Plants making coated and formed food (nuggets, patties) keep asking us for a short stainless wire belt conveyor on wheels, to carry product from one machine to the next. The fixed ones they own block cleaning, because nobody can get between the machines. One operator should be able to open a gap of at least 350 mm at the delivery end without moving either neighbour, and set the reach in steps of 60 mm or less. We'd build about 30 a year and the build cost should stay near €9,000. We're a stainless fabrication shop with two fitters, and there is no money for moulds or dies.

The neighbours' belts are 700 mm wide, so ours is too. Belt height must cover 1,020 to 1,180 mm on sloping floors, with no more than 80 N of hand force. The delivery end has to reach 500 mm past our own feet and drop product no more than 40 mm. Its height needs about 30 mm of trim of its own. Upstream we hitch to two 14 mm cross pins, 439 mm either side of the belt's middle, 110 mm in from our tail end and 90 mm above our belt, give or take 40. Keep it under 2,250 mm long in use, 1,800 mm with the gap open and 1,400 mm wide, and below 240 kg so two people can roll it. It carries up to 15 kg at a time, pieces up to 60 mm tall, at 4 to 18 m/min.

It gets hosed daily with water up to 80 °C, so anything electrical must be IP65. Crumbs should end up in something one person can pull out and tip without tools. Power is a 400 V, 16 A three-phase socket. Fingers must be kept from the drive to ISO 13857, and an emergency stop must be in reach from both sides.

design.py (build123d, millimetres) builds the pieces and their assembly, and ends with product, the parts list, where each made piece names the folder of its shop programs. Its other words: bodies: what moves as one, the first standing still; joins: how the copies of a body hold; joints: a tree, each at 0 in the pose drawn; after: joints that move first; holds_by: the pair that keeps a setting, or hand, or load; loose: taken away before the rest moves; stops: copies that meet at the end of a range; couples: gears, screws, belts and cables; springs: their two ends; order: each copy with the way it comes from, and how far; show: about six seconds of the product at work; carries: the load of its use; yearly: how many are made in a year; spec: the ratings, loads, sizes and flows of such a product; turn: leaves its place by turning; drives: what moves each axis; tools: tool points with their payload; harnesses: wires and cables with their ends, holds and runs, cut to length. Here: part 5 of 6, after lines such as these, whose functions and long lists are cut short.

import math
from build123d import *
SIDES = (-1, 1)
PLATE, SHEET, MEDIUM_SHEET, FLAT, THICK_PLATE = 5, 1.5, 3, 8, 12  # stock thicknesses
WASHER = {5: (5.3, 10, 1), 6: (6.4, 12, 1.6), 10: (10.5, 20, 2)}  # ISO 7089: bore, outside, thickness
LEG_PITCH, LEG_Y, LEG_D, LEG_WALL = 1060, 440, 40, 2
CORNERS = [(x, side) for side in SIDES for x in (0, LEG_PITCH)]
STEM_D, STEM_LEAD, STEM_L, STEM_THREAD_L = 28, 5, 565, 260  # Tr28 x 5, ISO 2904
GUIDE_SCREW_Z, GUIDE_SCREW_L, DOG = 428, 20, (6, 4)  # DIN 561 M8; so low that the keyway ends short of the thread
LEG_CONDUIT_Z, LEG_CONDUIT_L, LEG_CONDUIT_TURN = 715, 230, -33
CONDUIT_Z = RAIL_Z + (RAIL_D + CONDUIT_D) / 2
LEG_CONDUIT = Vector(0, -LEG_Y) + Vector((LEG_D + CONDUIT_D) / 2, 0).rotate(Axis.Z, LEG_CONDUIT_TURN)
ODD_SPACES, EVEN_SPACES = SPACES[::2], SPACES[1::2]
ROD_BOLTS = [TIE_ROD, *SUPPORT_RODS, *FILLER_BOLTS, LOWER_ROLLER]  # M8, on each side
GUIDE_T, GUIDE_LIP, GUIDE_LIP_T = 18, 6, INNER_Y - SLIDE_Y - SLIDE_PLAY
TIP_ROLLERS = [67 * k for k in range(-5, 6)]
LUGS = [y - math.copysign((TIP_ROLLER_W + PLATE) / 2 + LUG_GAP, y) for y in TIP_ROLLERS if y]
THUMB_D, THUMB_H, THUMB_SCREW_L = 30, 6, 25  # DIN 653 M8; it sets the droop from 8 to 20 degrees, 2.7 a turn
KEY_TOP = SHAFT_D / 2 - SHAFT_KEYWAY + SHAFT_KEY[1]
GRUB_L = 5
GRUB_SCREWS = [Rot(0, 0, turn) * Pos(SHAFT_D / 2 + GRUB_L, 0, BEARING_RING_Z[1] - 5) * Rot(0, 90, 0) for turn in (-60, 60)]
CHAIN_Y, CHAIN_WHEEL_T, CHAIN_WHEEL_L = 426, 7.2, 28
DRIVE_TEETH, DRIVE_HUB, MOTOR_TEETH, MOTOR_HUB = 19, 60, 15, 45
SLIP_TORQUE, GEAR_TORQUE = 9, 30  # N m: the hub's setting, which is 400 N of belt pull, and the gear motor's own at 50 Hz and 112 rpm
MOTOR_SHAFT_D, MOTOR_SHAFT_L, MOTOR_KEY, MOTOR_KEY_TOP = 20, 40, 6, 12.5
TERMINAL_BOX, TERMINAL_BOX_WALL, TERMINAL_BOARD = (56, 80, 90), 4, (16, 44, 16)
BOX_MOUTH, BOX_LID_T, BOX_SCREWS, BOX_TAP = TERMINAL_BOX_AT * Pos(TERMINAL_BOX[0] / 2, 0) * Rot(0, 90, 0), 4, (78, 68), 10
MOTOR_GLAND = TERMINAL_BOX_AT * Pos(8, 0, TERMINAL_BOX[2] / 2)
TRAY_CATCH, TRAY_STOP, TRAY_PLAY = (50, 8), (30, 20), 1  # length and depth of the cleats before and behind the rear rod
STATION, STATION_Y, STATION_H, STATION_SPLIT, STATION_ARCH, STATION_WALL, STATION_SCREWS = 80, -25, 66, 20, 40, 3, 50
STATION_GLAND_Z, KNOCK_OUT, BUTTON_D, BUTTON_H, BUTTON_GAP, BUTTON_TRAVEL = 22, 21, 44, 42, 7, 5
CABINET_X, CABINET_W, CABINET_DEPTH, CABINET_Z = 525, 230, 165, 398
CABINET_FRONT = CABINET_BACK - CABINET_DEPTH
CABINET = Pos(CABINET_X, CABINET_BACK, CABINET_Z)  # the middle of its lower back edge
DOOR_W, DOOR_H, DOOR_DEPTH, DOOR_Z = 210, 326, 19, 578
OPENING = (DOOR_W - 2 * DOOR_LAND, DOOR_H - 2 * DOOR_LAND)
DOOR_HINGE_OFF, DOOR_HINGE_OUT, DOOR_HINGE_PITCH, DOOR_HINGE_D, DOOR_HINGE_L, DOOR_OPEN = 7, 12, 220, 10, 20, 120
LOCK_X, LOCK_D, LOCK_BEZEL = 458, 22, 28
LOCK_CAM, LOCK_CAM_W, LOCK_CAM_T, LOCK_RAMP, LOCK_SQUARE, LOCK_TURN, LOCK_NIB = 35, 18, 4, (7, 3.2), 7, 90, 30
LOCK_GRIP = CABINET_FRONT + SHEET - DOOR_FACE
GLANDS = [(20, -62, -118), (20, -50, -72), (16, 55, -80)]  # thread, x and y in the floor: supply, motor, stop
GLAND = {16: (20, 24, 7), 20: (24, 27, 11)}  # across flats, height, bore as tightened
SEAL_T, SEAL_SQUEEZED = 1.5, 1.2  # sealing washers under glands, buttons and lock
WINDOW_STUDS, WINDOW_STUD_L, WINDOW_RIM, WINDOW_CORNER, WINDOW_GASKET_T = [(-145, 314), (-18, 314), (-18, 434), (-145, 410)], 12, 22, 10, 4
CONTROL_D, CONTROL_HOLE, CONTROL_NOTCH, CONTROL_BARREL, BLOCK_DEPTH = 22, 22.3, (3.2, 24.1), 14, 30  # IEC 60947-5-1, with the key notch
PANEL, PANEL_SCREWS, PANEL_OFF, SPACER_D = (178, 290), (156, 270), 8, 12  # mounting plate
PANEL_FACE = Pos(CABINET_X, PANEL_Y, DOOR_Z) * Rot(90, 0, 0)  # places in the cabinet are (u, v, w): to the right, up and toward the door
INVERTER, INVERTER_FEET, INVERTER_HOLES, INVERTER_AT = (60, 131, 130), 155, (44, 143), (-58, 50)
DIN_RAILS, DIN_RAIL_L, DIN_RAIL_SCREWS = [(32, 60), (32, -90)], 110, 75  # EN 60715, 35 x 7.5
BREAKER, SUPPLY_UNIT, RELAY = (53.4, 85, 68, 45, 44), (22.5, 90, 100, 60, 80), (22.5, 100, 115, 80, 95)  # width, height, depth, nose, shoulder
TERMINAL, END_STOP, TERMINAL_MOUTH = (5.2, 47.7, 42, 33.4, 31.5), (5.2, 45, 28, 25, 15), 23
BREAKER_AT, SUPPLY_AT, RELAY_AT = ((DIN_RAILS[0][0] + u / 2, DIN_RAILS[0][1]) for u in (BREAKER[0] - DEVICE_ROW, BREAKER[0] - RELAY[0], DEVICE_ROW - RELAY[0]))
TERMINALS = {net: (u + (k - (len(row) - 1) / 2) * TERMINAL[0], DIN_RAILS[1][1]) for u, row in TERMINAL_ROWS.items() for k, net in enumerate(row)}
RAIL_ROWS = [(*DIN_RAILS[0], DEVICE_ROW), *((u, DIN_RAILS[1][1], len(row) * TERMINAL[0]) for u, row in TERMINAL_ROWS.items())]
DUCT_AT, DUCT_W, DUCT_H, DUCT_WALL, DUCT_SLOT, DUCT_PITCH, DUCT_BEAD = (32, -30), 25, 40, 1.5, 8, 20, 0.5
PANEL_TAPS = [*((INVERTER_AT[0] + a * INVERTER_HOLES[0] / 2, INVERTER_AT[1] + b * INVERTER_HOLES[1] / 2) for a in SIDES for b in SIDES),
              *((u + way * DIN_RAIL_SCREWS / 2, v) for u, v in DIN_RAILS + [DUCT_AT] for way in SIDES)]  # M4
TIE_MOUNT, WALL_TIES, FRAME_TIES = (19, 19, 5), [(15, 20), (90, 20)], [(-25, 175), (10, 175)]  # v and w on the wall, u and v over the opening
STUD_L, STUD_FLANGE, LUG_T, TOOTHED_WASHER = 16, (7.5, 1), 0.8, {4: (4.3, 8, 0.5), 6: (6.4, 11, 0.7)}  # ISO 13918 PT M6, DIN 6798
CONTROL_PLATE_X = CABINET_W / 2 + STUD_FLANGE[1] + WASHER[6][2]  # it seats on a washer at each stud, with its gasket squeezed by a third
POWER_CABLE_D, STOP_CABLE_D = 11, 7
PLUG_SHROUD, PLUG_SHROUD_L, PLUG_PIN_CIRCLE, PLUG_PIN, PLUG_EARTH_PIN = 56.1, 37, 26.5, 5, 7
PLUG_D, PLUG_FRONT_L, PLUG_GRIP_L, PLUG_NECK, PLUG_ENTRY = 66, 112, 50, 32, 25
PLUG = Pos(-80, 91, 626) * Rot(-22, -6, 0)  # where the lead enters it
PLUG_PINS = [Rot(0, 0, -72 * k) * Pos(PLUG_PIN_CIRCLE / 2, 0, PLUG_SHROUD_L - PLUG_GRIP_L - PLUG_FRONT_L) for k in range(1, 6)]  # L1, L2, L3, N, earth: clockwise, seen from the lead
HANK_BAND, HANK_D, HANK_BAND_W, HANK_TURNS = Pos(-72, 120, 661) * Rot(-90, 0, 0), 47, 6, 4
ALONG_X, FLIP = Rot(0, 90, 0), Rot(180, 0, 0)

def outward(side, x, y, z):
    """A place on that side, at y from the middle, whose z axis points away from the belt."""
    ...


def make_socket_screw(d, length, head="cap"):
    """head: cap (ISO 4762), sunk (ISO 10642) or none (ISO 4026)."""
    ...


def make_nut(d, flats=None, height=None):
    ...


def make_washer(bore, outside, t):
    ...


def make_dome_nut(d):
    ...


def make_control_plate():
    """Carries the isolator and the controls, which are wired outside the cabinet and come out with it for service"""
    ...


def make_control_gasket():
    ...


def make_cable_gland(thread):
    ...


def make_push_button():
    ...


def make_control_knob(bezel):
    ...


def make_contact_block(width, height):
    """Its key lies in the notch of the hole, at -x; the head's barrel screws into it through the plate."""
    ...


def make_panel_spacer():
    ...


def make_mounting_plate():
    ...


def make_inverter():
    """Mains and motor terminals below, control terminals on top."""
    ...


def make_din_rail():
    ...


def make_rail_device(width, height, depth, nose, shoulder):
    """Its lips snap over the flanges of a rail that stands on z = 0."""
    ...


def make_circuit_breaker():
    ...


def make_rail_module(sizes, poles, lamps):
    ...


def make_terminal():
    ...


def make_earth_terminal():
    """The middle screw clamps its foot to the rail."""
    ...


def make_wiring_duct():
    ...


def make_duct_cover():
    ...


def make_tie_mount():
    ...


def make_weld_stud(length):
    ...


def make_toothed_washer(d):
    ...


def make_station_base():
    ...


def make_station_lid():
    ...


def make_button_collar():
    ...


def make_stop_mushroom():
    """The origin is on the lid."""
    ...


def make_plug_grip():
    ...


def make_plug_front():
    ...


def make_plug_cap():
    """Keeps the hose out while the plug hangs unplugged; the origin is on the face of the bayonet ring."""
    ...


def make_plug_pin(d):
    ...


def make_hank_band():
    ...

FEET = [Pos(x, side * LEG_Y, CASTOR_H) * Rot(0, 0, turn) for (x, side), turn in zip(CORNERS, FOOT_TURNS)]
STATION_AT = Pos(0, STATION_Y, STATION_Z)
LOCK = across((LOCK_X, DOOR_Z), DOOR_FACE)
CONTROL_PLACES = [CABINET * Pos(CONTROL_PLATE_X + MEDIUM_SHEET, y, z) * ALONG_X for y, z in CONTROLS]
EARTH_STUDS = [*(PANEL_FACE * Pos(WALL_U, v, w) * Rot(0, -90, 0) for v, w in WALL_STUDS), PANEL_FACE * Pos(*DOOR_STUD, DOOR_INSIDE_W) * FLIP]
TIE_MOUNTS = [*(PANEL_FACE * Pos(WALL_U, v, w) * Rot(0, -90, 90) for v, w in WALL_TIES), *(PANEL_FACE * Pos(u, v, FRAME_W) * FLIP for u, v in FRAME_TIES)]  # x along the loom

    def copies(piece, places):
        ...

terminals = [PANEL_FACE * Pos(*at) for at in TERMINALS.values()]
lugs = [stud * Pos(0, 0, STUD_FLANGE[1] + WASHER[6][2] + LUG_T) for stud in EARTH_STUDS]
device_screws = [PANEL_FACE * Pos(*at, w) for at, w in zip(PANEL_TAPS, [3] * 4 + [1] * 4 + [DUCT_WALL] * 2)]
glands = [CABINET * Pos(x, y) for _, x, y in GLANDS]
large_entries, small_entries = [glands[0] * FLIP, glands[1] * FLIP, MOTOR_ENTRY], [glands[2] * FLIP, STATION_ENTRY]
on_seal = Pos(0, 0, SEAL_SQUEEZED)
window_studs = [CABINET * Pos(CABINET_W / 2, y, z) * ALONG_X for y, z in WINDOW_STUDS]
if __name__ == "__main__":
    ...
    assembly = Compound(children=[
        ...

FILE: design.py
        *copies(make_washer(20, GLAND[20][0], SEAL_T), large_entries),  # Large gland seal
        *copies(make_cable_gland(20), [place * on_seal for place in large_entries]),  # Large gland
        *copies(make_nut(20, 26, 6), [place * Pos(0, 0, SHEET) for place in glands[:2]]),  # Large gland nut
        *copies(make_washer(16, GLAND[16][0], SEAL_T), small_entries),  # Small gland seal
        *copies(make_cable_gland(16), [place * on_seal for place in small_entries]),  # Small gland
        glands[2] * Pos(0, 0, SHEET) * make_nut(16, 22, 5),  # Small gland nut-1
        *copies(make_weld_stud(WINDOW_STUD_L), window_studs),  # Control stud
        *copies(make_washer(*WASHER[6]), [stud * Pos(0, 0, STUD_FLANGE[1]) for stud in window_studs]),  # Control washer
        CABINET * Pos(CABINET_W / 2, 0) * make_control_gasket(),  # Control gasket-1
        CABINET * Pos(CONTROL_PLATE_X, 0) * make_control_plate(),  # Control plate-1
        *copies(make_dome_nut(6), [CABINET * Pos(CONTROL_PLATE_X + MEDIUM_SHEET, y, z) * ALONG_X for y, z in WINDOW_STUDS]),  # Control nut
        *copies(make_washer(CONTROL_D, LOCK_BEZEL, SEAL_T), [*CONTROL_PLACES, LOCK]),  # Bezel seal
        CONTROL_PLACES[0] * on_seal * make_control_knob(46),  # Isolator knob-1
        CONTROL_PLACES[0] * Pos(0, 0, -MEDIUM_SHEET) * make_contact_block(43, 43),  # Isolator block-1
        CONTROL_PLACES[1] * on_seal * make_control_knob(29.5),  # Speed knob-1
        CONTROL_PLACES[1] * Pos(0, 0, -MEDIUM_SHEET) * make_contact_block(30, 30),  # Potentiometer-1
        CONTROL_PLACES[2] * on_seal * make_push_button(),  # Reset button-1
        CONTROL_PLACES[3] * on_seal * make_push_button(),  # Start button-1
        CONTROL_PLACES[4] * on_seal * make_push_button(),  # Stop button-1
        *copies(make_contact_block(30, 40), [place * Pos(0, 0, -MEDIUM_SHEET) for place in CONTROL_PLACES[2:]]),  # Contact block
        *copies(make_panel_spacer(), [PANEL_FACE * place * Pos(0, 0, -PLATE) for place in GridLocations(*PANEL_SCREWS, 2, 2)]),  # Panel spacer
        PANEL_FACE * make_mounting_plate(),  # Mounting plate-1
        *copies(make_socket_screw(5, 10), [PANEL_FACE * place for place in GridLocations(*PANEL_SCREWS, 2, 2)]),  # Panel screw
        PANEL_FACE * Pos(*INVERTER_AT) * make_inverter(),  # Inverter-1
        *copies(make_din_rail(), [PANEL_FACE * Pos(*at) for at in DIN_RAILS]),  # DIN rail
        PANEL_FACE * Pos(*DUCT_AT) * make_wiring_duct(),  # Wiring duct-1
        PANEL_FACE * Pos(*DUCT_AT) * make_duct_cover(),  # Duct cover-1
        *copies(make_socket_screw(4, 8), device_screws),  # Device screw
        PANEL_FACE * Pos(*BREAKER_AT) * make_circuit_breaker(),  # Circuit breaker-1
        PANEL_FACE * Pos(*SUPPLY_AT) * make_rail_module(SUPPLY_UNIT, poles=3, lamps=1),  # Power supply-1
        PANEL_FACE * Pos(*RELAY_AT) * make_rail_module(RELAY, poles=4, lamps=3),  # Safety relay-1
        *copies(make_earth_terminal(), terminals[:2]),  # Earth terminal
        *copies(make_terminal(), terminals[2:]),  # Terminal
        *copies(make_rail_device(*END_STOP), [PANEL_FACE * Pos(u + way * (row + END_STOP[0]) / 2, v) for u, v, row in RAIL_ROWS for way in SIDES]),  # End stop
        *copies(make_tie_mount(), TIE_MOUNTS),  # Tie mount
        *copies(make_weld_stud(STUD_L), EARTH_STUDS),  # Earth stud
        *copies(make_washer(*WASHER[6]), [stud * Pos(0, 0, STUD_FLANGE[1]) for stud in EARTH_STUDS]),  # Earth washer
        *copies(make_toothed_washer(6), lugs),  # Toothed washer
        *copies(make_nut(6), [lug * Pos(0, 0, TOOTHED_WASHER[6][2]) for lug in lugs]),  # Earth nut
        STATION_AT * make_station_base(),  # Station base-1
        STATION_AT * make_station_lid(),  # Station lid-1
        STATION_AT * Pos(0, 0, STATION_H) * make_button_collar(),  # Button collar-1
        STATION_AT * Pos(0, 0, STATION_H) * make_stop_mushroom(),  # Emergency stop button-1
        *copies(make_socket_screw(4, 10), [STATION_AT * Pos(way * STATION_SCREWS / 2, 0, -PLATE) * FLIP for way in SIDES]),  # Station screw
        PLUG * make_plug_grip(),  # Plug grip-1
        PLUG * make_plug_front(),  # Plug front-1
        PLUG * Pos(0, 0, PLUG_SHROUD_L - PLUG_GRIP_L - PLUG_FRONT_L) * make_plug_cap(),  # Plug cap-1
        PLUG * PLUG_PINS[-1] * make_plug_pin(PLUG_EARTH_PIN),  # Plug earth pin-1
        *copies(make_plug_pin(PLUG_PIN), [PLUG * place for place in PLUG_PINS[:-1]]),  # Plug pin
        HANK_BAND * make_hank_band(),  # Hank band-1
    ])


# The product

X, Y, Z, BACK_X, BACK_Y, DOWN = [1, 0, 0], [0, 1, 0], [0, 0, 1], [-1, 0, 0], [0, -1, 0], [0, 0, -1]
STEEL = "stainless steel"
LEGS = list(enumerate(CORNERS, 1))
CASTOR = "stainless swivel castor with brake, 150 x 42 elastic rubber, plate 140 x 110, 250 kg"
BEARING = "oval flanged bearing unit UCFL205, stainless, sealed, shaft 25, bolts 99 apart"
GEAR_MOTOR = "helical gear motor 0.37 kW, 230/400 V, 112 rpm, shaft 20, height 75, IP66"
STOP_STATION = "emergency stop station 80 x 80, 44 mm latching head, 2 NC, IP67"
MAINS_PLUG = "industrial mains plug IEC 60309, 16 A, 400 V, 3P + N + E, 6 h, IP66/IP67, with bayonet ring and sealing cap"
SLIP_HUB = f"sprocket 08B-1, 15 teeth, on a friction torque limiter 45 x 44 for 4 to 20 N m, set to {SLIP_TORQUE}, bore 20, keyway 6, stainless"
DOOR_LOCK = "quarter-turn lock, stainless, hexagon insert"
DOOR_HINGES = "weld-on hinge 10 x 40 with drive-in pin, stainless, stop at 120 degrees"


def named(piece, last, first=1):
    return [f"{piece}-{k}" for k in range(first, last + 1)]


def made(material, finish, *names):
    return {name: {"folder": name.lower().replace(" ", "_").replace("-", "_"), "material": material, "finish": finish} for name in names}


def unit(name, material, finish, grams, *threads):
    return {"bought": name, "material": material, "finish": finish, "grams": grams} | ({"threads": list(threads)} if threads else {})


def thread(male, d, pitch, start, end):
    start, end = ([0, 0, at] if isinstance(at, (int, float)) else list(at) for at in (start, end))
    return {"male": male, "d": d, "pitch": pitch, "from": start, "to": end}


def hinge(name, on, at, axis, **more):
    return {"name": name, "type": "hinge", "on": on, "moves": name, "at": list(at), "axis": list(axis)} | more


def cross_hinge(name, on, at, y=0):
    """Turns forward with the belt's travel."""
    return hinge(name, on, (at[0], y, at[1]), BACK_Y)


def wound(height, *legs):
    """The handwheels' angles at which those legs are so much longer."""
    return {f"handwheel {k}": 360 * height / STEM_LEAD for k in legs}


def put(what, way=None, travel=40, **more):
    return {"put": [what] if isinstance(what, str) else what} | ({"from": list(way), "travel": travel} if way else {}) | more


def group(name, *steps):
    return {"group": name, "steps": list(steps)}


def threaded_on(names, travel=800):
    """Discs that go on a cross shaft from its far end, one after the other."""
    return [put(name, Y, travel) for name in names]


def pinned(shaft, way=Z):
    return put(PINS[shaft], way)


def both_sides(piece, count, travel=40, way=1):
    """The first half of the copies from the near side, the rest from the far side; way -1 from between the plates."""
    return [put(named(piece, count // 2), [0, -way, 0], travel), put(named(piece, count, count // 2 + 1), [0, way, 0], travel)]


def from_inside(piece, count):
    """They are lowered between the plates and pushed outward, half of them on each side."""
    return [put(step["put"], path=[[150 * v for v in step["from"]], [0, 0, 400]]) for step in both_sides(piece, count, way=-1)]


def rod_bolts(way, *numbers):
    """They are brought in along the side plates, behind the legs."""
    return [put([f"Rod bolt-{k + len(ROD_BOLTS) * (side > 0)}" for k in numbers], path=[[0, side * 25, 0], way]) for side in SIDES]


def roller(name, tube, discs, bush, axle, *more, pins=X):
    return group(name, put(tube), *threaded_on(discs), pinned(tube, pins), put(f"Roller bush-{bush}", BACK_Y), put(f"Roller bush-{bush + 1}", Y), put(axle, Y, 800), *more)


def shod(name, carrier, row, way, *more):
    """A bar or guard with its row of belt shoes."""
    count = len(ODD_SPACES)
    return group(name, put(carrier), *(put(named(piece, count * row, count * (row - 1) + 1), way) for piece in ("Belt shoe", "Shoe washer", "Shoe bolt")), *more)


def side_frame(name, side, plate, rail, front, rear):
    inboard = [0, -side, 0]
    pair = lambda piece: [f"{piece}-{front}", f"{piece}-{rear}"]
    return group(name, put(rail), put(f"Lower leg-{front}", BACK_X), put(f"Lower leg-{rear}", X), put(pair("Guide boss"), inboard), put(pair("Yoke"), Z),
                 put(pair("Upper leg"), Z), put(pair("Leg cap"), Z), put(pair("Leg tab"), inboard), put(plate, inboard, 20), put(f"Take-up lug-{1 + (side > 0)}", [0, side, 0]))


def leg_steps(k, side):
    bush_way = list(Plane(FEET[k - 1]).y_dir)
    return [put(f"Leg bush-{k}", DOWN), put(f"Bush pin-{k}", [-side, 0, 0], 10), put(f"Thrust bush-{k}", path=[[0, 0, -32], [0, side * 80, 0]]),
            put(f"Thrust washer-{k}", [0, side, 0], 80), put(f"Handwheel-{k}", [0, side, 0], 130),
            group(f"foot {k}", put(f"Foot bracket-{k}"), put(f"Stem-{k}", Z), put(f"Foot tube-{k}", Z), put(f"Stem collar-{k}", Z, STEM_L),
                  put(f"Foot bush-{k}", [-v for v in bush_way]), put(f"Foot bush-{k + 4}", bush_way), put(PINS[f"Foot tube-{k}"], list(-Plane(FEET[k - 1]).x_dir), 10),
                  put(f"Grease nipple-{k}", Z), put([f"Castor {piece}-{k}" for piece in ("plate", "fork", "pedal", "wheel", "tyre")], DOWN),
                  put(named("Castor nut", 4 * k, 4 * k - 3)[::2], [-v for v in bush_way], 60), put(named("Castor nut", 4 * k, 4 * k - 2)[::2], bush_way, 60),
                  put(named("Castor washer", 4 * k, 4 * k - 3), Z, 60), put(named("Castor bolt", 4 * k, 4 * k - 3), Z, 60)),
            put(f"@foot {k}", DOWN, 400), put(f"Guide screw-{k}", [0, -side, 0], 30)]


TAIL_DISCS, LOWER_DISCS, STORAGE_DISCS = named("Tail disc", 11), named("Return disc", 6), named("Return disc", 12, 7)
TIP_LUGS, TIP_BUSHES = named("Tip lug", len(LUGS)), named("Tip bush", len(LUGS))
MIDDLE_ROLLERS, END_ROLLERS = named("Tip roller", len(TIP_ROLLERS) - 2), named("Tip end roller", 2)
PINS = {
    "Roller tube-1": named("Tail disc pin", 11), "Return tube-1": named("Return disc pin", 6), "Return tube-2": named("Return disc pin", 12, 7), "Tip shaft-1": named("Cross pin", 47, 37),
    **{f"Support rod-{k}": named("Cross pin", 12 * k, 12 * k - 11) for k in range(1, 4)},
    **{f"Lower leg-{k}": [f"Bush pin-{k}"] for k, _ in LEGS}, **{f"Foot tube-{k}": [f"Bush pin-{k + 4}", f"Bush pin-{k + 8}"] for k, _ in LEGS},
}
STANDARD = {
    "ISO4017 M5x16": ["Nip bar bolt"], "ISO4017 M5x20": ["Shoe bolt"], "DIN1587 M5": ["Shoe nut"], "ISO7089 M5": ["Shoe washer", "Cap washer"],
    "ISO4017 M6x10": ["Sprocket guard bolt"], "ISO4017 M6x16": ["Index bolt", "Front bar bolt"], "ISO4017 M6x25": ["Hinge bolt"], "ISO4017 M6x30": ["Hood bolt"],
    "ISO4017 M8x20": ["Rod bolt", "Pivot bolt", "Motor bolt"], "ISO4017 M8x40": ["Take-up bolt"], "ISO4017 M8x60": ["Take-up screw"], "ISO4017 M8x70": ["Tensioner bolt"],
    "ISO4017 M10x25": ["Castor bolt"], "ISO4017 M14x35": ["Bearing bolt"],
    "ISO10642 M6x12": ["Keep screw"], "ISO10642 M6x20": ["Storage screw"], "ISO10642 M8x25": ["Rail screw"], "ISO10642 M8x30": ["Guide bolt"],
    "ISO4762 M4x8": ["Device screw"], "ISO4762 M4x10": ["Station screw"], "ISO4762 M4x12": ["Lid screw"], "ISO4762 M5x10": ["Panel screw", "Cam screw"], "ISO4762 M8x30": ["Carriage stop screw"],
    "ISO4026 M6x5": ["Bearing grub screw"], "ISO4026 M6x10": ["Motor set screw"], "ISO4026 M6x12": ["Set screw"],
    "ISO4032 M6": ["Earth nut"], "ISO4032 M8": ["Take-up nut", "Pillar nut"], "ISO4032 M14": ["Bearing nut"], "ISO4035 M8": ["Nose lock nut"],
    "ISO7040 M8": ["Tensioner nut"], "ISO7040 M10": ["Castor nut"],
    "DIN1587 M6": ["Hood nut", "Control nut"], "DIN1587 M8": ["Guard nut", "Guide nut"], "ISO7089 M6": ["Earth washer", "Control washer"], "ISO7089 M10": ["Castor washer"],
}  # all A2 stainless; screws in rods, bars, spacers, hubs and pads, and the nuts of bearings, guides, keep strips, shoes and hood, are set with food-grade thread locker

PIECES = {
    **made("stainless steel 304", STEEL,
           "Near side plate", "Far side plate", "Lower leg", "Yoke", "Upper leg", "Guide boss", "Leg cap", "Leg tab", "Side rail", "Cross rail", "Tray rod", "Tray runner",
           "Motor trough", "Motor pad", "Guard pillar", "Leg conduit", "Rail conduit", "Cross conduit", "Cable hook", "Stop post", "Stop arm", "Station plate", "Cable eye",
           "Holder", "Link bracket", "Slotted link", "Chain guard", "Sprocket guard", "Sprocket hood", "Nip bar", "Drip tray",
           "Stop sleeve", "Tensioner sleeve", "Slot cover", "Take-up lug", "Take-up collar", "Stem", "Foot bracket", "Foot tube",
           "Tie rod", "Support rod", "Roller axle", "Roller tube", "Storage axle", "Return tube", "Near rail", "Far rail", "Near carriage plate", "Far carriage plate",
           "Carriage rod", "Cross bar", "Support bar", "Hinge plate", "Nose rest", "Handle rod", "Nose axle", "Index bar", "Latch bracket", "Latch rod", "Latch lever", "Pawl",
           "Nose cheek", "Nose cross rod", "Nose rod", "Bridge rod", "Tip bar", "Tip lug", "Tip shaft", "Stop block", "Drive shaft", "Belt key", "Belt sprocket", "Plain disc",
           "Cabinet shell", "Cabinet floor", "Cabinet frame", "Cabinet roof", "Cabinet saddle", "Cabinet door", "Panel spacer", "Mounting plate", "Roof cheek",
           "Control plate", "Door flange", "Tray catch", "Tray stop", "Tray guide", "Strip comb", "Roller shield",
           "Front bar", "Guide sleeve", "Hood sleeve", "Keep nut", "Tail filler", "Filler spacer", "Latch spring", "Lift stop"),
    **made("acetal (POM)", "white plastic", "Handwheel", "Return ring", "Tail disc", "Return disc", "Roller bush", "Tip roller", "Tip end roller", "Tip bush", "Belt shoe"),
    **made("acetal (POM)", "#e3d9b4 plastic", "Stem collar", "Foot bush"),
    **made("acetal (POM)", "grey plastic", "Leg bush"),
    **made("UHMW-PE", "white plastic", "Thrust bush", "Bed strip", "Wear cap", "Chain tensioner"),
    **made("UHMW-PE", "grey plastic", "Near guide", "Far guide", "Keep strip", "Notched keep strip"),
    **{name: {"bought": size, "finish": STEEL} for size, names in STANDARD.items() for name in names},
    "Castor plate": unit(CASTOR, STEEL, STEEL, 700),
    "Castor fork": unit(CASTOR, STEEL, STEEL, 950),
    "Castor pedal": unit(CASTOR, STEEL, STEEL, 110),
    "Castor wheel": unit(CASTOR, "PA6", "light grey plastic", 260),
    "Castor tyre": unit(CASTOR, "rubber", "#2c5282 rubber", 420),
    "Wire belt": unit("stainless wire conveyor belt 700 wide, pitch 7.26, wire 1.6, 11 spaces, single loop edges", "stainless spring steel 301", STEEL, 8200) | {"flexible": True},
    "Thrust washer": unit("PTFE thrust washer 29 x 38 x 1, food grade", "PTFE", "white plastic", 1),
    "Pivot bush": unit("flanged plastic plain bush 14 x 16 x 6, food grade", "acetal (POM)", "white plastic", 0.7),
    "Guide screw": unit("hexagon screw with dog point DIN561 M8 x 20, stainless", STEEL, STEEL, 11, thread(True, 8, 1.25, 0, DOG[1] - GUIDE_SCREW_L)),
    "Nose stop screw": unit(f"knurled thumb screw DIN653 M8 x {THUMB_SCREW_L}, stainless", STEEL, STEEL, 41, thread(True, 8, 1.25, 0, -THUMB_SCREW_L)),
    "Tail disc pin": unit("grooved pin ISO8740 3 x 8, stainless", STEEL, STEEL, 0.45),
    "Return disc pin": unit("grooved pin ISO8740 3 x 8, stainless", STEEL, STEEL, 0.45),
    "Cross pin": unit("grooved pin ISO8740 3 x 20, stainless", STEEL, STEEL, 1.1),
    "Cap pin": unit("semi-tubular rivet 5 x 20, oval head, stainless, grips 17", STEEL, STEEL, 3.4) | {"set": True},
    "Bush pin": unit("grooved pin ISO8746 3 x 4, round head, stainless", STEEL, STEEL, 0.45),
    "Grease nipple": unit("drive-in grease nipple DIN71412 A, shank 6, stainless", STEEL, STEEL, 2.5),
    "Tensioner washer": unit("large washer ISO7093 M8, 24 x 2, stainless", STEEL, STEEL, 6.3),
    "Bearing housing": unit(BEARING, STEEL, STEEL, 535),
    "Bearing inner ring": unit(BEARING, STEEL, STEEL, 86, *(thread(False, 6, 1, place.position, (place * Pos(0, 0, -GRUB_L)).position) for place in GRUB_SCREWS)),
    "Bearing cap": unit("closed end cap for a 205 housing, pressed stainless sheet", STEEL, STEEL, 38),
    "Chain key": unit("parallel key DIN6885 A 8 x 7 x 25, stainless", STEEL, STEEL, 10),
    "Drive chain wheel": unit("sprocket 08B-1, 19 teeth, bore 25, keyway 8, stainless", STEEL, STEEL, 596, thread(False, 6, 1, (DRIVE_HUB / 2, 0, CHAIN_WHEEL_L / 2), (KEY_TOP, 0, CHAIN_WHEEL_L / 2))),
    "Motor chain wheel": unit(SLIP_HUB, STEEL, STEEL, 485, thread(False, 6, 1, (MOTOR_HUB / 2, 0, CHAIN_WHEEL_L / 2), (MOTOR_KEY_TOP, 0, CHAIN_WHEEL_L / 2))),
    "Roller chain": unit("roller chain 08B-1, simplex, 60 pitches, stainless", STEEL, STEEL, 533),
    "Gear motor case": unit(GEAR_MOTOR, "cast iron", "grey paint", 10400, thread(False, 20, 1.5, MOTOR_GLAND.position, (MOTOR_GLAND * Pos(0, 0, -TERMINAL_BOX_WALL)).position),
                            *(thread(False, 4, 0.7, (BOX_MOUTH * place).position, (BOX_MOUTH * place * Pos(0, 0, -BOX_TAP)).position) for place in GridLocations(*BOX_SCREWS, 2, 2))),
    "Terminal box lid": unit("terminal box lid 80 x 90 with bonded gasket, IP66", "aluminium A380", "grey paint", 78),
    "Lid washer": unit("serrated lock washer DIN6798 A M4, stainless", STEEL, STEEL, 0.12),  # it bites through the paint and so earths the lid
    "Gear motor shaft": unit(GEAR_MOTOR, "steel C45", "steel", 800),
    "Motor terminal board": unit(GEAR_MOTOR, "PA6-GF30 V0", "black plastic", 25),
    "Door gasket": unit("soft closed-cell silicone foam door gasket 206 x 322, 10 x 10, food grade", "foam", "#3c6fc0 rubber", 25),
    "Control gasket": unit("soft closed-cell silicone foam gasket 151 x 144 x 4, cut to shape, food grade", "foam", "#3c6fc0 rubber", 10),
    "Control stud": unit("weld stud ISO13918 PT M6 x 12, stainless", STEEL, STEEL, 2.7, thread(True, 6, 1, 2 * STUD_FLANGE[1], WINDOW_STUD_L)),
    "Hinge pin half": unit(DOOR_HINGES, STEEL, STEEL, 14),
    "Hinge pin": unit(DOOR_HINGES, STEEL, STEEL, 7),
    "Hinge eye half": unit(DOOR_HINGES, STEEL, STEEL, 10),
    "Lock body": unit(DOOR_LOCK, STEEL, "chrome", 55, thread(True, LOCK_D, 1.5, 0, -20)),
    "Lock insert": unit(DOOR_LOCK, STEEL, "chrome", 38, thread(False, 5, 0.8, 0.2 - LOCK_GRIP - LOCK_CAM_T, 12.2 - LOCK_GRIP - LOCK_CAM_T)),
    "Lock cam": unit("flat cam 35 x 4 for a quarter-turn lock, stainless", STEEL, STEEL, 17),
    "Lock nut": unit("lock nut M22 x 1.5, stainless", STEEL, STEEL, 10, thread(False, LOCK_D, 1.5, 0, 5)),
    "Large gland": unit("stainless EMC cable gland M20 x 1.5 for 9 to 12 mm, IP69K", STEEL, STEEL, 55, thread(True, 20, 1.5, 0, -9)),
    "Large gland nut": unit("stainless gland locknut M20 x 1.5", STEEL, STEEL, 12, thread(False, 20, 1.5, 0, 6)),
    "Small gland": unit("stainless cable gland M16 x 1.5 for 5 to 8 mm, IP69K", STEEL, STEEL, 38, thread(True, 16, 1.5, 0, -9)),
    "Small gland nut": unit("stainless gland locknut M16 x 1.5", STEEL, STEEL, 8, thread(False, 16, 1.5, 0, 5)),
    "Large gland seal": unit("silicone sealing washer 20 x 24 x 1.5", "silicone", "#3c6fc0 rubber", 0.25),
    "Small gland seal": unit("silicone sealing washer 16 x 20 x 1.5", "silicone", "#3c6fc0 rubber", 0.2),
    "Bezel seal": unit("silicone sealing washer 22 x 28 x 1.5", "silicone", "#3c6fc0 rubber", 0.4),
    "Isolator knob": unit("padlockable isolator handle for a 22 mm hole, IP66", "PA6", "red plastic", 35, thread(True, CONTROL_D, 1, 0, -CONTROL_BARREL)),
    "Isolator block": unit("rotary cam switch 16 A, 4-pole, 0-1, single-hole mounting", "PA6-GF30 V0", "black plastic", 70, thread(False, CONTROL_D, 1, 0, -CONTROL_BARREL)),
    "Speed knob": unit("potentiometer knob for a 22 mm hole, IP66", "PA6", "black plastic", 15, thread(True, CONTROL_D, 1, 0, -CONTROL_BARREL)),
    "Potentiometer": unit("potentiometer block 4k7 0.5 W with screw terminals", "PA6-GF30 V0", "black plastic", 20, thread(False, CONTROL_D, 1, 0, -CONTROL_BARREL)),
    "Reset button": unit("push button head 22 mm, momentary, blue, IP66", "PA6", "blue plastic", 15, thread(True, CONTROL_D, 1, 0, -CONTROL_BARREL)),
    "Start button": unit("push button head 22 mm, momentary, green, IP66", "PA6", "green plastic", 15, thread(True, CONTROL_D, 1, 0, -CONTROL_BARREL)),
    "Stop button": unit("push button head 22 mm, momentary, black, IP66", "PA6", "black plastic", 15, thread(True, CONTROL_D, 1, 0, -CONTROL_BARREL)),
    "Contact block": unit("contact block 1 NO + 1 NC, 10 A, with holder", "PA6-GF30 V0", "black plastic", 25, thread(False, CONTROL_D, 1, 0, -CONTROL_BARREL)),
    "Inverter": unit("frequency inverter 0.37 kW, 400 V, 1.3 A, safe torque off, 60 x 155 x 130", "PC-ABS V0", "dark grey plastic", 800),
    "DIN rail": unit("DIN rail 35 x 7.5, 110 long", "zinc steel", "zinc steel", 40),
    "Circuit breaker": unit("circuit breaker 3-pole C6 400 V", "PA6-GF30 V0", "light grey plastic", 330),
    "Power supply": unit("rail power supply 24 V 0.6 A 15 W", "PA6-GF30 V0", "light grey plastic", 130),
    "Safety relay": unit("safety relay 24 V, two channels, 3 NO", "PA6-GF30 V0", "yellow plastic", 193),
    "Terminal": unit("rail terminal 2.5 mm2 24 A", "PA6-GF30 V0", "light grey plastic", 7.3),
    "Earth terminal": unit("green-yellow rail earth terminal 2.5 mm2", "PA6-GF30 V0", "#a4c422 plastic", 11),
    "Wiring duct": unit("slotted wiring duct 25 x 40, 110 long", "PVC", "grey plastic", 17),
    "Duct cover": unit("snap-on cover for a 25 mm wiring duct, 110 long", "PVC", "grey plastic", 8),
    "Tie mount": unit("adhesive cable tie mount 19 x 19", "PA6", "white plastic", 1),
    "Earth stud": unit("weld stud ISO13918 PT M6 x 16, stainless", STEEL, STEEL, 3.5, thread(True, 6, 1, 2 * STUD_FLANGE[1], STUD_L)),
    "Toothed washer": unit("serrated lock washer DIN6798 A M6, stainless", STEEL, STEEL, 0.3),
    "End stop": unit("snap-on end stop for a 35 mm rail", "PA6-GF30 V0", "grey plastic", 5),
    "Station base": unit(STOP_STATION, "PC", "black plastic", 110, thread(False, 16, 1.5, (0, -STATION / 2, STATION_GLAND_Z), (0, STATION_WALL - STATION / 2, STATION_GLAND_Z)),
                         *(thread(False, 4, 0.7, (way * STATION_SCREWS / 2, 0, 0), (way * STATION_SCREWS / 2, 0, 7)) for way in SIDES)),
    "Station lid": unit(STOP_STATION, "PC", "#ecd42a plastic", 60),
    "Button collar": unit(STOP_STATION, "PA6", "black plastic", 15),
    "Emergency stop button": unit(STOP_STATION, "PA6", "#e2462c plastic", 30),
    "Plug grip": unit(MAINS_PLUG, "PA6", "light grey plastic", 45),
    "Plug front": unit(MAINS_PLUG, "PA6", "#b22a35 plastic", 120),
    "Plug cap": unit(MAINS_PLUG, "PA6", "grey plastic", 35),
    "Plug earth pin": unit(MAINS_PLUG, "brass", "brass", 12),
    "Plug pin": unit(MAINS_PLUG, "brass", "brass", 6),
    "Hank band": unit("black PVC tape 6 wide, six turns", "PVC", "black plastic", 1.2),
}

WELDS = [  # TIG; the studs are stud-welded
    *(pair for k, (x, side) in LEGS for plate in ["Near side plate-1" if side < 0 else "Far side plate-1"] for pair in (
        (f"Lower leg-{k}", f"Yoke-{k}"), (f"Upper leg-{k}", f"Yoke-{k}"), (f"Guide boss-{k}", f"Lower leg-{k}"),
        (f"Leg cap-{k}", f"Upper leg-{k}"), (f"Leg tab-{k}", f"Upper leg-{k}"), (f"Leg cap-{k}", plate), (f"Leg tab-{k}", plate),
        (f"Side rail-{1 + (side > 0)}", f"Lower leg-{k}"), (f"Cross rail-{1 + (x > 0)}", f"Lower leg-{k}"), (f"Tray rod-{1 + (x > 0)}", f"Upper leg-{k}"),
        (f"Tray runner-{1 + (side > 0)}", f"Tray rod-{1 + (x > 0)}"), (f"Stem-{k}", f"Foot bracket-{k}"), (f"Foot tube-{k}", f"Foot bracket-{k}"))),
    *((copy, "Near side plate-1") for copy in ["Motor trough-1", "Holder-1", "Link bracket-1", "Take-up lug-1", "Tray guide-1", *named("Guard pillar", 4), *named("Latch bracket", 2)]),
    *((copy, "Far side plate-1") for copy in ["Motor trough-1", "Link bracket-2", "Take-up lug-2", "Tray guide-2"]),
    ("Leg conduit-1", "Upper leg-1"), ("Rail conduit-1", "Side rail-1"), ("Cross conduit-1", "Cross rail-2"), ("Cable hook-1", "Yoke-1"), ("Cable hook-2", "Yoke-3"),
    ("Stop post-1", "Upper leg-1"), ("Stop arm-1", "Stop post-1"), ("Station plate-1", "Stop arm-1"), *zip(named("Cable eye", 5), ["Stop arm-1"] * 3 + ["Stop post-1"] * 2),
    *((copy, "Cabinet shell-1") for copy in ["Cabinet floor-1", "Cabinet frame-1", "Cabinet roof-1", *named("Cabinet saddle", 2), *named("Panel spacer", 4), *named("Earth stud", 2), *named("Control stud", 4)]),
    *((cheek, copy) for cheek in named("Roof cheek", 2) for copy in ("Cabinet shell-1", "Cabinet roof-1")), ("Earth stud-3", "Cabinet door-1"),
    ("Cabinet frame-1", "Cabinet floor-1"), ("Cabinet frame-1", "Cabinet roof-1"), ("Door flange-1", "Cabinet door-1"),
    *((copy, "Drip tray-1") for copy in named("Tray catch", 2) + named("Tray stop", 2)), *(("Roller shield-1", f"{side} carriage plate-1") for side in ("Near", "Far")),
    *(pair for k in (1, 2) for pair in (
        (f"Motor pad-{k}", "Motor trough-1"), (f"Slotted link-{k}", f"Link bracket-{k}"), (f"Cabinet saddle-{k}", "Side rail-1"),
        (f"Hinge pin half-{k}", "Cabinet frame-1"), (f"Hinge eye half-{k}", "Cabinet door-1"), (f"Latch lever-{k}", "Latch rod-1"),
        (f"Handle rod-{k}", f"Hinge plate-{k}"), (f"Nose rest-{k}", f"Hinge plate-{k}"), (f"Nose cheek-{k}", "Nose cross rod-1"), (f"Stop block-{k}", f"Nose cheek-{k}"),
        (f"Lift stop-{k}", f"Nose cheek-{k}"))),
    *zip(named("Filler spacer", 4), ["Tail filler-1"] * 2 + ["Tail filler-2"] * 2),
    ("Pawl-1", "Latch lever-1"), ("Near carriage plate-1", "Near rail-1"), ("Far carriage plate-1", "Far rail-1"),
    *((bar, member) for bar in named("Support bar", 5) for member in ["Cross bar-1", *named("Carriage rod", 4), *named("Strip comb", 2)]),
    *((copy, "Cross bar-1") for copy in named("Bridge rod", 6)), *((copy, "Nose cross rod-1") for copy in named("Nose rod", 6)),
    *((copy, "Tip bar-1") for copy in named("Nose rod", 6) + TIP_LUGS),
]
PRESSED = [
    *(pair for k, _ in LEGS for pair in (
        (f"Leg bush-{k}", f"Lower leg-{k}"), (f"Stem collar-{k}", f"Stem-{k}"), (f"Grease nipple-{k}", f"Foot tube-{k}"),
        *((f"Foot bush-{k + more}", f"{seat}-{k}") for more in (0, 4) for seat in ("Foot tube", "Foot bracket")))),
    *((pin, seat) for seat, row in PINS.items() for pin in row),
    *zip(PINS["Roller tube-1"], TAIL_DISCS), *zip(named("Return disc pin", 12), LOWER_DISCS + STORAGE_DISCS),
    *zip(PINS["Tip shaft-1"], [END_ROLLERS[0], *MIDDLE_ROLLERS, END_ROLLERS[1]]), *zip(TIP_BUSHES, TIP_LUGS),
    *zip(named("Roller bush", 6), ["Roller tube-1"] * 2 + ["Return tube-1"] * 2 + ["Return tube-2"] * 2),
    *zip(named("Pivot bush", 2), named("Nose cheek", 2)), ("Chain tensioner-1", "Tensioner sleeve-1"), ("Bearing cap-1", "Bearing housing-2"),
]
TERMINAL_COPIES = dict(zip(TERMINALS, named("Earth terminal", 2) + named("Terminal", 8)))
RAIL_DEVICES = {"DIN rail-1": ["Circuit breaker-1", "Power supply-1", "Safety relay-1", *named("End stop", 2)], "DIN rail-2": [*TERMINAL_COPIES.values(), *named("End stop", 6, 3)]}

EARTH_STACK, FROM_WALL = ("Earth washer", "Toothed washer", "Earth nut"), [[-30, 0, 0], [0, -200, 0]]

ORDER = [
    # The welded stand
    side_frame("near frame", -1, "Near side plate-1", "Side rail-1", 1, 2), put("@near frame"),
    put(named("Cross rail", 2) + named("Tray rod", 2), Y),
    group("trough", put("Motor trough-1"), put(named("Motor pad", 2), Z)), put("@trough", Y),
    side_frame("far frame", 1, "Far side plate-1", "Side rail-2", 3, 4), put("@far frame", Y, 150), put(named("Tray runner", 2), Z),
    put(named("Guard pillar", 4) + named("Latch bracket", 2) + ["Link bracket-1", "Leg conduit-1"], BACK_Y), put("Link bracket-2", Y), *both_sides("Slotted link", 2),
    put("Rail conduit-1", BACK_Y, 80), put("Cross conduit-1", X, 250), put(named("Cable hook", 2), BACK_X, 80), put("Stop post-1", BACK_Y), put(["Holder-1", "Stop arm-1"], Z),
    put(["Station plate-1", *named("Cable eye", 3)], Z), put(named("Cable eye", 5, 4), BACK_Y),
    put(named("Tray guide", 2), X), group("pawl", put("Latch lever-1"), put("Pawl-1", Y)), put("@pawl", BACK_Y, 50),
    put("Latch rod-1", BACK_X, 150), put("Latch lever-2", BACK_Y),
    group("cabinet", put("Cabinet shell-1"), put(named("Panel spacer", 4), BACK_Y), put(named("Earth stud", 2), BACK_X), put(named("Control stud", 4), X), put("Cabinet floor-1", DOWN),
          put("Cabinet frame-1", BACK_Y, 60), put(named("Roof cheek", 2) + named("Hinge pin half", 2), BACK_Y), put("Cabinet roof-1", Z)),
    put("@cabinet", BACK_Y, 80), put(named("Cabinet saddle", 2), path=[[0, 60, 0], [0, 0, -300]]),
    # Legs, castors and the latch's springs, which are squeezed and slipped in behind the levers
    *(step for k, (_, side) in LEGS for step in leg_steps(k, side)), put(named("Latch spring", 2), Z),
    # Drive
    put(["Gear motor case-1", "Gear motor shaft-1", "Motor terminal board-1"], path=[[0, 120, 0], [0, 0, 600]]), put(named("Motor bolt", 4), Z, 600),
    *(put(copy, path=[[0, -15, 0], [200, 0, 0]]) for copy in ("Large gland seal-3", "Large gland-3")),
    put("Motor chain wheel-1", BACK_Y), put("Motor set screw-1", X, 15),
    group("drive shaft", put("Drive shaft-1"), put("Belt key-1", X), *threaded_on(["Plain disc-1", *named("Belt sprocket", 10), "Plain disc-2"]), put(named("Set screw", 12), X, 20)),
    put("@drive shaft", Y, 900), put(["Bearing housing-1", "Bearing inner ring-1"], BACK_Y, 80), put(["Bearing housing-2", "Bearing inner ring-2"], Y, 50),
    *both_sides("Bearing bolt", 4, way=-1), *both_sides("Bearing nut", 4),
    *(put(f"Bearing grub screw-{2 * k + n + 1}", Plane(outward(side, 0, 0, 0) * place).z_dir, 10) for k, side in enumerate(SIDES) for n, place in enumerate(GRUB_SCREWS)),
    put("Bearing cap-1", Y), put("Chain key-1", X, 10), put("Drive chain wheel-1", BACK_Y), put("Set screw-13", X, 20), put("Roller chain-1", in_place="threaded"),
    group("tensioner", put("Chain tensioner-1"), put("Tensioner sleeve-1", BACK_Y, 60)), put("@tensioner", X, 20),
    put("Tensioner washer-1", BACK_Y), put("Tensioner bolt-1", BACK_Y, 75), put("Slot cover-1", Y, 15), put("Tensioner nut-1", Y, 15),
    # Supports, lower roller, guides and hood
    shod("front support", "Front bar-1", 2, BACK_X), put("@front support", BACK_X),
    group("rear support", put("Support rod-1"), *threaded_on(named("Return ring", 6)), pinned("Support rod-1", X)), put("@rear support", DOWN),
    put("Tie rod-1", BACK_X),
    group("near filler", put("Tail filler-1"), put(named("Filler spacer", 2), BACK_Y)), group("far filler", put("Tail filler-2"), put(named("Filler spacer", 4, 3), Y)),
    roller("lower roller", "Return tube-1", LOWER_DISCS, 3, "Roller axle-2", put("@near filler", BACK_Y), put("@far filler", Y)),
    put("@lower roller", X, 320),
    *both_sides("Front bar bolt", 2, 20), *rod_bolts([-60, 0, 0], 1), *rod_bolts([0, 0, 260], 2), *rod_bolts([130, 0, 0], 5, 6, 7),
    put("Near guide-1", path=[[0, 25, 0], [0, 0, 80], [0, 100, 0], [1400, 0, 0]]), put("Far guide-1", Z, 200),
    *from_inside("Guide sleeve", 10), *from_inside("Hood sleeve", 4), *from_inside("Guide bolt", 10),
    *both_sides("Stop sleeve", 2, way=-1), *both_sides("Carriage stop screw", 2, way=-1), *both_sides("Guide nut", 12, 12),
    shod("nip bar", "Nip bar-1", 1, X), put("@nip bar", DOWN, 80), *both_sides("Nip bar bolt", 4, 20),
    put("Sprocket hood-1", Z, 200), *both_sides("Hood bolt", 4, way=-1), *both_sides("Hood nut", 4, 12),
    # Carriage and fixed bed
    group("near rail", put("Near rail-1"), put("Near carriage plate-1", Y)), group("far rail", put("Far rail-1"), put("Far carriage plate-1", BACK_Y)),
    roller("storage roller", "Return tube-2", STORAGE_DISCS, 5, "Storage axle-1"),
    group("carriage", put("Support bar-3"), put(["Cross bar-1", *named("Carriage rod", 4)], DOWN), put([f"Support bar-{k}" for k in (1, 2, 4, 5)] + named("Bridge rod", 6), Z),
          put(named("Strip comb", 2), DOWN), put("@near rail", BACK_Y), put("@far rail", Y), *both_sides("Rail screw", 8), put("Roller shield-1", DOWN, 80),
          put(named("Wear cap", 5), Z), put(named("Cap washer", 10), Z), put(named("Cap pin", 10), path=[[0, -30, 0], [0, 0, 40]]),
          put("@storage roller", DOWN, 80), *both_sides("Storage screw", 2)),
    put("Index bar-1", path=[[0, 100, 0], [0, 0, 300]]), put("@carriage", path=[[0, 0, 70], [-500, 0, 0]]), put(named("Index bolt", 2), Y, 20),
    put("Notched keep strip-1", path=[[0, 0, GUIDE_LIP], [0, 60, 0], [0, 0, 300]]), put("Keep strip-1", Z, 60),
    *both_sides("Keep nut", 8, way=-1), *both_sides("Keep screw", 8),
    group("bed", put("Bed strip-1"), put(named("Support rod", 3, 2), Y, 100), *threaded_on(named("Bed strip", 6, 2)), pinned("Support rod-2", X), pinned("Support rod-3", X)),
    put("@bed", Z, 80),
    roller("tail roller", "Roller tube-1", TAIL_DISCS, 1, "Roller axle-1", pins=BACK_X), put("@tail roller", X, 60), *rod_bolts([0, 0, 100], 3, 4),
    *both_sides("Take-up collar", 2), *both_sides("Take-up bolt", 2, 50), put(named("Take-up nut", 2), Z), put(named("Take-up screw", 2), path=[[-105, 0, 0], [0, 0, -60]]),
    # Nose and belt
    group("nose", put("Nose cross rod-1"), *both_sides("Nose cheek", 2), *both_sides("Stop block", 2), put(named("Lift stop", 2), DOWN),
          put(named("Nose rod", 6), Z), put("Tip bar-1", BACK_X), put(TIP_LUGS, BACK_X),
          *both_sides("Pivot bush", 2), *both_sides("Tip bush", len(LUGS), 10), put(MIDDLE_ROLLERS, BACK_X), put("Tip shaft-1", Y, 720), *both_sides("Tip end roller", 2),
          pinned("Tip shaft-1"), put("Nose axle-1", Y, 760)),
    put("@nose", BACK_X, 60),
    group("near hinge plate", put("Hinge plate-1"), put(["Handle rod-1", "Nose rest-1"], BACK_Y)), put("@near hinge plate", BACK_Y),
    group("far hinge plate", put("Hinge plate-2"), put(["Handle rod-2", "Nose rest-2"], Y)), put("@far hinge plate", Y), *both_sides("Hinge bolt", 4), *both_sides("Pivot bolt", 2),
    *both_sides("Nose lock nut", 2), put(named("Nose stop screw", 2), DOWN), put("Wire belt-1", in_place="threaded"),
    shod("sprocket guard", "Sprocket guard-1", 3, X, put(named("Shoe nut", 6), BACK_X)),
    put("@sprocket guard", path=[[0, 0, -70], [-400, 0, 0]]), *both_sides("Sprocket guard bolt", 4, 20, -1),
    # Electrics
    put(["Large gland seal-1", "Large gland seal-2", "Small gland seal-1"], DOWN),
    put(["Large gland-1", "Large gland-2", "Small gland-1"], DOWN), put(["Large gland nut-1", "Large gland nut-2", "Small gland nut-1"], path=[[0, 0, 60], [0, -200, 0]]),
    put(named("Tie mount", 2), path=FROM_WALL), put(named("Tie mount", 4, 3), path=[[0, 10, 0], [0, 0, -60], [0, -60, 0]]),
    group("panel", put("Mounting plate-1"), put(["Inverter-1", "Wiring duct-1", *named("DIN rail", 2)], BACK_Y), put(named("Device screw", len(PANEL_TAPS)), BACK_Y, 130),
          *(put(copy, BACK_Y, 140) for row in RAIL_DEVICES.values() for copy in row)),
    put("@panel", BACK_Y, 200), put(named("Panel screw", 4), BACK_Y, 170), put(named("Control washer", 4), X), put("Control gasket-1", X),
    group("controls", put("Control plate-1"), put(["Isolator block-1", "Potentiometer-1", *named("Contact block", 3)], BACK_X), put(named("Bezel seal", 5), X),
          put(["Isolator knob-1", "Speed knob-1", "Reset button-1", "Start button-1", "Stop button-1"], X)),
    put("@controls", X, 80), put(named("Control nut", 4), X), put("Duct cover-1", BACK_Y, 150),  # the tails reach out through the window, and are clamped before the plate goes on
    put(["Station base-1", "Station lid-1", "Button collar-1", "Emergency stop button-1"], Z), put(named("Station screw", 2), DOWN, 20), put("Small gland seal-2", BACK_Y, 15), put("Small gland-2", BACK_Y, 15),
    *(put(named(piece, 2), path=FROM_WALL) for piece in EARTH_STACK),
    # Lid, door, guard and tray
    put("Terminal box lid-1", X), put(named("Lid washer", 4), X), put(named("Lid screw", 4), X),
    put("Door gasket-1", BACK_Y),
    group("door", put("Cabinet door-1"), put("Door flange-1", Y), put(named("Hinge eye half", 2), X), put("Earth stud-3", Y), put("Bezel seal-6", BACK_Y), put(["Lock body-1", "Lock insert-1"], BACK_Y),
          put("Lock nut-1", Y), put("Lock cam-1", Y), put("Cam screw-1", Y), *(put(f"{piece}-3", Y) for piece in EARTH_STACK)),
    put("@door", turn={"at": [CABINET_X - OPENING[0] / 2, CABINET_FRONT + SHEET, DOOR_Z], "axis": DOWN, "angle": 6}, path=[[13, 0, 0], [0, -60, 0]]),
    put(named("Hinge pin", 2), path=[[0, 0, 2 * DOOR_HINGE_L + 2], [40, 0, 0]]), put("Chain guard-1", BACK_Y, 120), put(named("Pillar nut", 4), BACK_Y), put(named("Guard nut", 4), BACK_Y),
    group("tray", put("Drip tray-1"), put(named("Tray catch", 2) + named("Tray stop", 2), DOWN)), put("@tray", path=[[0, 0, TRAY_CATCH[1] + 1], [1350, 0, 0]]),
    put(["Plug grip-1", "Plug cap-1", "Plug front-1", "Plug earth pin-1", *named("Plug pin", 4)], BACK_X, 100), put("Hank band-1", BACK_X, 100),
]

# The ways of the three leads, each from the cabinet outward
SUPPLY_WAY = [(452, -572, 342), (415, -562, 340), (349, -550, 405), (263, -520, 463), (161, -505, 560), (92, -505, 655), (19, -490, 680), (-25, -465, 688), (-36, -430, 692),
              (-34, -353, 695), (-38, -170, 700), (-48, 0, 680)]
FAR_LOOP, FAR_LOOP_X = [(250, 690), (320, 715), (353, 709), (367, 678), (350, 648), (320, 639), (240, 636)], -50  # y and z round the far hook
NEAR_LOOP_BACK = [(-62, -50, 625), (-62, -220, 610), (-54, -335, 655), (-48, -378, 705), (-46, -335, 745), (-48, -220, 735), (-54, -40, 688)]
NEAR_LOOP_FRONT = [(-98, -70, 630), (-108, -220, 615), (-104, -335, 650), (-98, -378, 705), (-96, -340, 745), (-94, -240, 738), (-88, -60, 698)]
PLUG_LOOP = [(-104, 220, 700), (-114, 290, 718), (-151, 315, 715), (-192, 280, 700), (-178, 225, 682), (-125, 175, 670)]
BAND_SEATS = [HANK_BAND * Rot(0, 0, way * (k + 0.5) * 180 / (HANK_TURNS + 1)) * Pos((HANK_D - POWER_CABLE_D) / 2, 0) for k in range(HANK_TURNS + 1) for way in SIDES]  # above and below in turn
BAND_WAYS = [[0, 1, -0.2], [0.05, 1, -0.1]] * HANK_TURNS + [[-0.4, 1, 0.3], [-0.35, 1, 0.35]]
MOTOR_WAY = [(468, -529, 335), (435, -512, 255), (388, -490, 217), (345, -455, 250), (336, -435, 315), (345, -380, 441), (350, -340, 541), (346, -345, 635), (312, -320, 695), (297, -270, 704)]
STOP_SAG = [(580, -537, 350), (566, -520, 284), (494, -480, 212), (421, -450, 237), (370, -418, 366), (372, -408, 481), (396, -415, 535), (378, -LEG_Y, CONDUIT_Z)]
STOP_RISE = [(125, -LEG_Y, 562), (108, -445, 612), (94, -450, 668), (50, -455, 684), (LEG_CONDUIT.X, LEG_CONDUIT.Y, LEG_CONDUIT_Z - 5),
             (LEG_CONDUIT.X, LEG_CONDUIT.Y, LEG_CONDUIT_Z + LEG_CONDUIT_L), (12, -478, 995)]
STOP_TURN = [(-20, -482, 1232), (-34, -466, 1259), (-19, -431, 1279)]
SUPPLY_CORES = [("L1", "brown", 1.8), ("L2", "black", 1.8), ("L3", "grey", 1.8), ("N", "blue", 0.2), ("PE", "green-yellow", 0)]
MOTOR_CORES = [("U", "brown", 1.1), ("V", "black", 1.1), ("W", "grey", 1.1), ("PE", "green-yellow", 0)]
STOP_CORES = [("S11", "brown", 0.05), ("S12", "white", 0.05), ("S21", "black", 0.05), ("S22", "grey", 0.05)]


def spot(place, z=0):
    """The point so far along a place's z axis."""
    return list((place * Pos(0, 0, z)).position)


def run(start, length, way, end):
    return [start, length, *map(list, way), end]


def cabinet_entry(k, gland):
    """The hold in a gland of the cabinet's floor."""
    return {"gland": {"by": gland, "at": spot(CABINET * Pos(*GLANDS[k][1:]), -10), "along": Z}}


def inside(u, v, w):
    return spot(PANEL_FACE * Pos(u, v), w)


def clamps(copy, at, sizes, way, w, pitch=None):
    """Ferrules in the upper (way 1) or lower clamps of a device on the mounting plate."""
    return {"on": copy, "by": "ferrule", "at": inside(at[0], at[1] + way * sizes[1] / 2, w), "out": [0, 0, way]} | ({"row": X, "pitch": pitch} if pitch else {})


def terminal(net, way):
    return clamps(TERMINAL_COPIES[net], TERMINALS[net], TERMINAL, way, TERMINAL_MOUTH)


def behind_control(copy, k, pitch, rise=0):
    return {"on": copy, "by": "ferrule", "at": spot(Pos(0, 0, rise) * CONTROL_PLACES[k], -MEDIUM_SHEET - CONTROL_BARREL - BLOCK_DEPTH), "out": BACK_X, "row": BACK_Y, "pitch": pitch}


def contact(k, pins, rise):
    """One contact of a button's block: the closing one, 3-4, lies above the opening one, 1-2."""
    end = behind_control(f"Contact block-{k}", k + 1, 10, rise)
    return end | {"pins": {pin: list(Vector(end["at"]) + Vector(BACK_Y) * way * end["pitch"] / 2) for pin, way in zip(pins, SIDES)}}


def earth_lug(k):
    return {"on": f"Earth stud-{k}", "by": "ring M6", "at": spot(EARTH_STUDS[k - 1], STUD_FLANGE[1] + WASHER[6][2]), "out": DOWN, "row": list(Plane(EARTH_STUDS[k - 1]).z_dir)}


def ties(d, *numbers):
    """Cable ties round a loom of that size."""
    return {f"tie {k}": {"tie": f"Tie mount-{k}", "at": spot(TIE_MOUNTS[k - 1], TIE_MOUNT[2] + d / 2), "along": list(Plane(TIE_MOUNTS[k - 1]).x_dir)} for k in numbers}


def in_duct(slots, way=0, w=18):
    """So many slots from the duct's middle: on its axis, or in its upper (way 1) or lower wall."""
    return inside(DUCT_AT[0] + slots * DUCT_PITCH, DUCT_AT[1] + way * DUCT_W / 2, w)


def to_terminals(k, cores, size, lengths):
    """The jacket ends above gland k, and the cores go on to their terminals."""
    ends = {"strip": {"by": "strip", "at": spot(CABINET * Pos(*GLANDS[k][1:]), 25), "along": Z}} | {net: terminal(net, -1) for net, _, _ in cores}
    runs = [["strip", length, net] for (net, _, _), length in zip(cores, lengths)]
    return ends, runs, [[net, f"strip.{n}", f"{net}.1", f"{size} mm2 {colour}", amps] for n, (net, colour, amps) in enumerate(cores, 1)]


def lead(kind, d, start, end, cores):
    return {"kind": kind, "d": d, "from": start, "to": end, "cores": [[net, str(n), str(n), colour, amps] for n, (net, colour, amps) in enumerate(cores, 1)]}


def hank_turn(k):
    """From the band round the far hook, back through the band and round the near hook."""
    share = k / (HANK_TURNS - 1)
    return [run(f"band {2 * k}", 560, [(FAR_LOOP_X - 14 * k, y, z) for y, z in FAR_LOOP], f"band {2 * k + 1}"),
            run(f"band {2 * k + 1}", 1095 - 18 * k, [Vector(a) * (1 - share) + Vector(b) * share for a, b in zip(NEAR_LOOP_BACK, NEAR_LOOP_FRONT)], f"band {2 * k + 2}")]


SUPPLY_ENDS, SUPPLY_RUNS, SUPPLY_WIRES = to_terminals(0, SUPPLY_CORES, 1.5, (130, 135, 135, 140, 155))
STOP_ENDS, STOP_RUNS, STOP_WIRES = to_terminals(2, STOP_CORES, 0.75, (66, 66, 68, 70))
PLUG_AXIS = list(Plane(PLUG).z_dir)
PHASES, STOP_NETS = list(enumerate(("L1", "L2", "L3"), 1)), [net for net, _, _ in STOP_CORES]
PHASE_WIRE, NEUTRAL_WIRE, EARTH_WIRE, CONTROL_WIRE = "1.5 mm2 black", "1.5 mm2 blue", "2.5 mm2 green-yellow", "0.5 mm2 blue 600 V"  # control wires lie beside mains wires
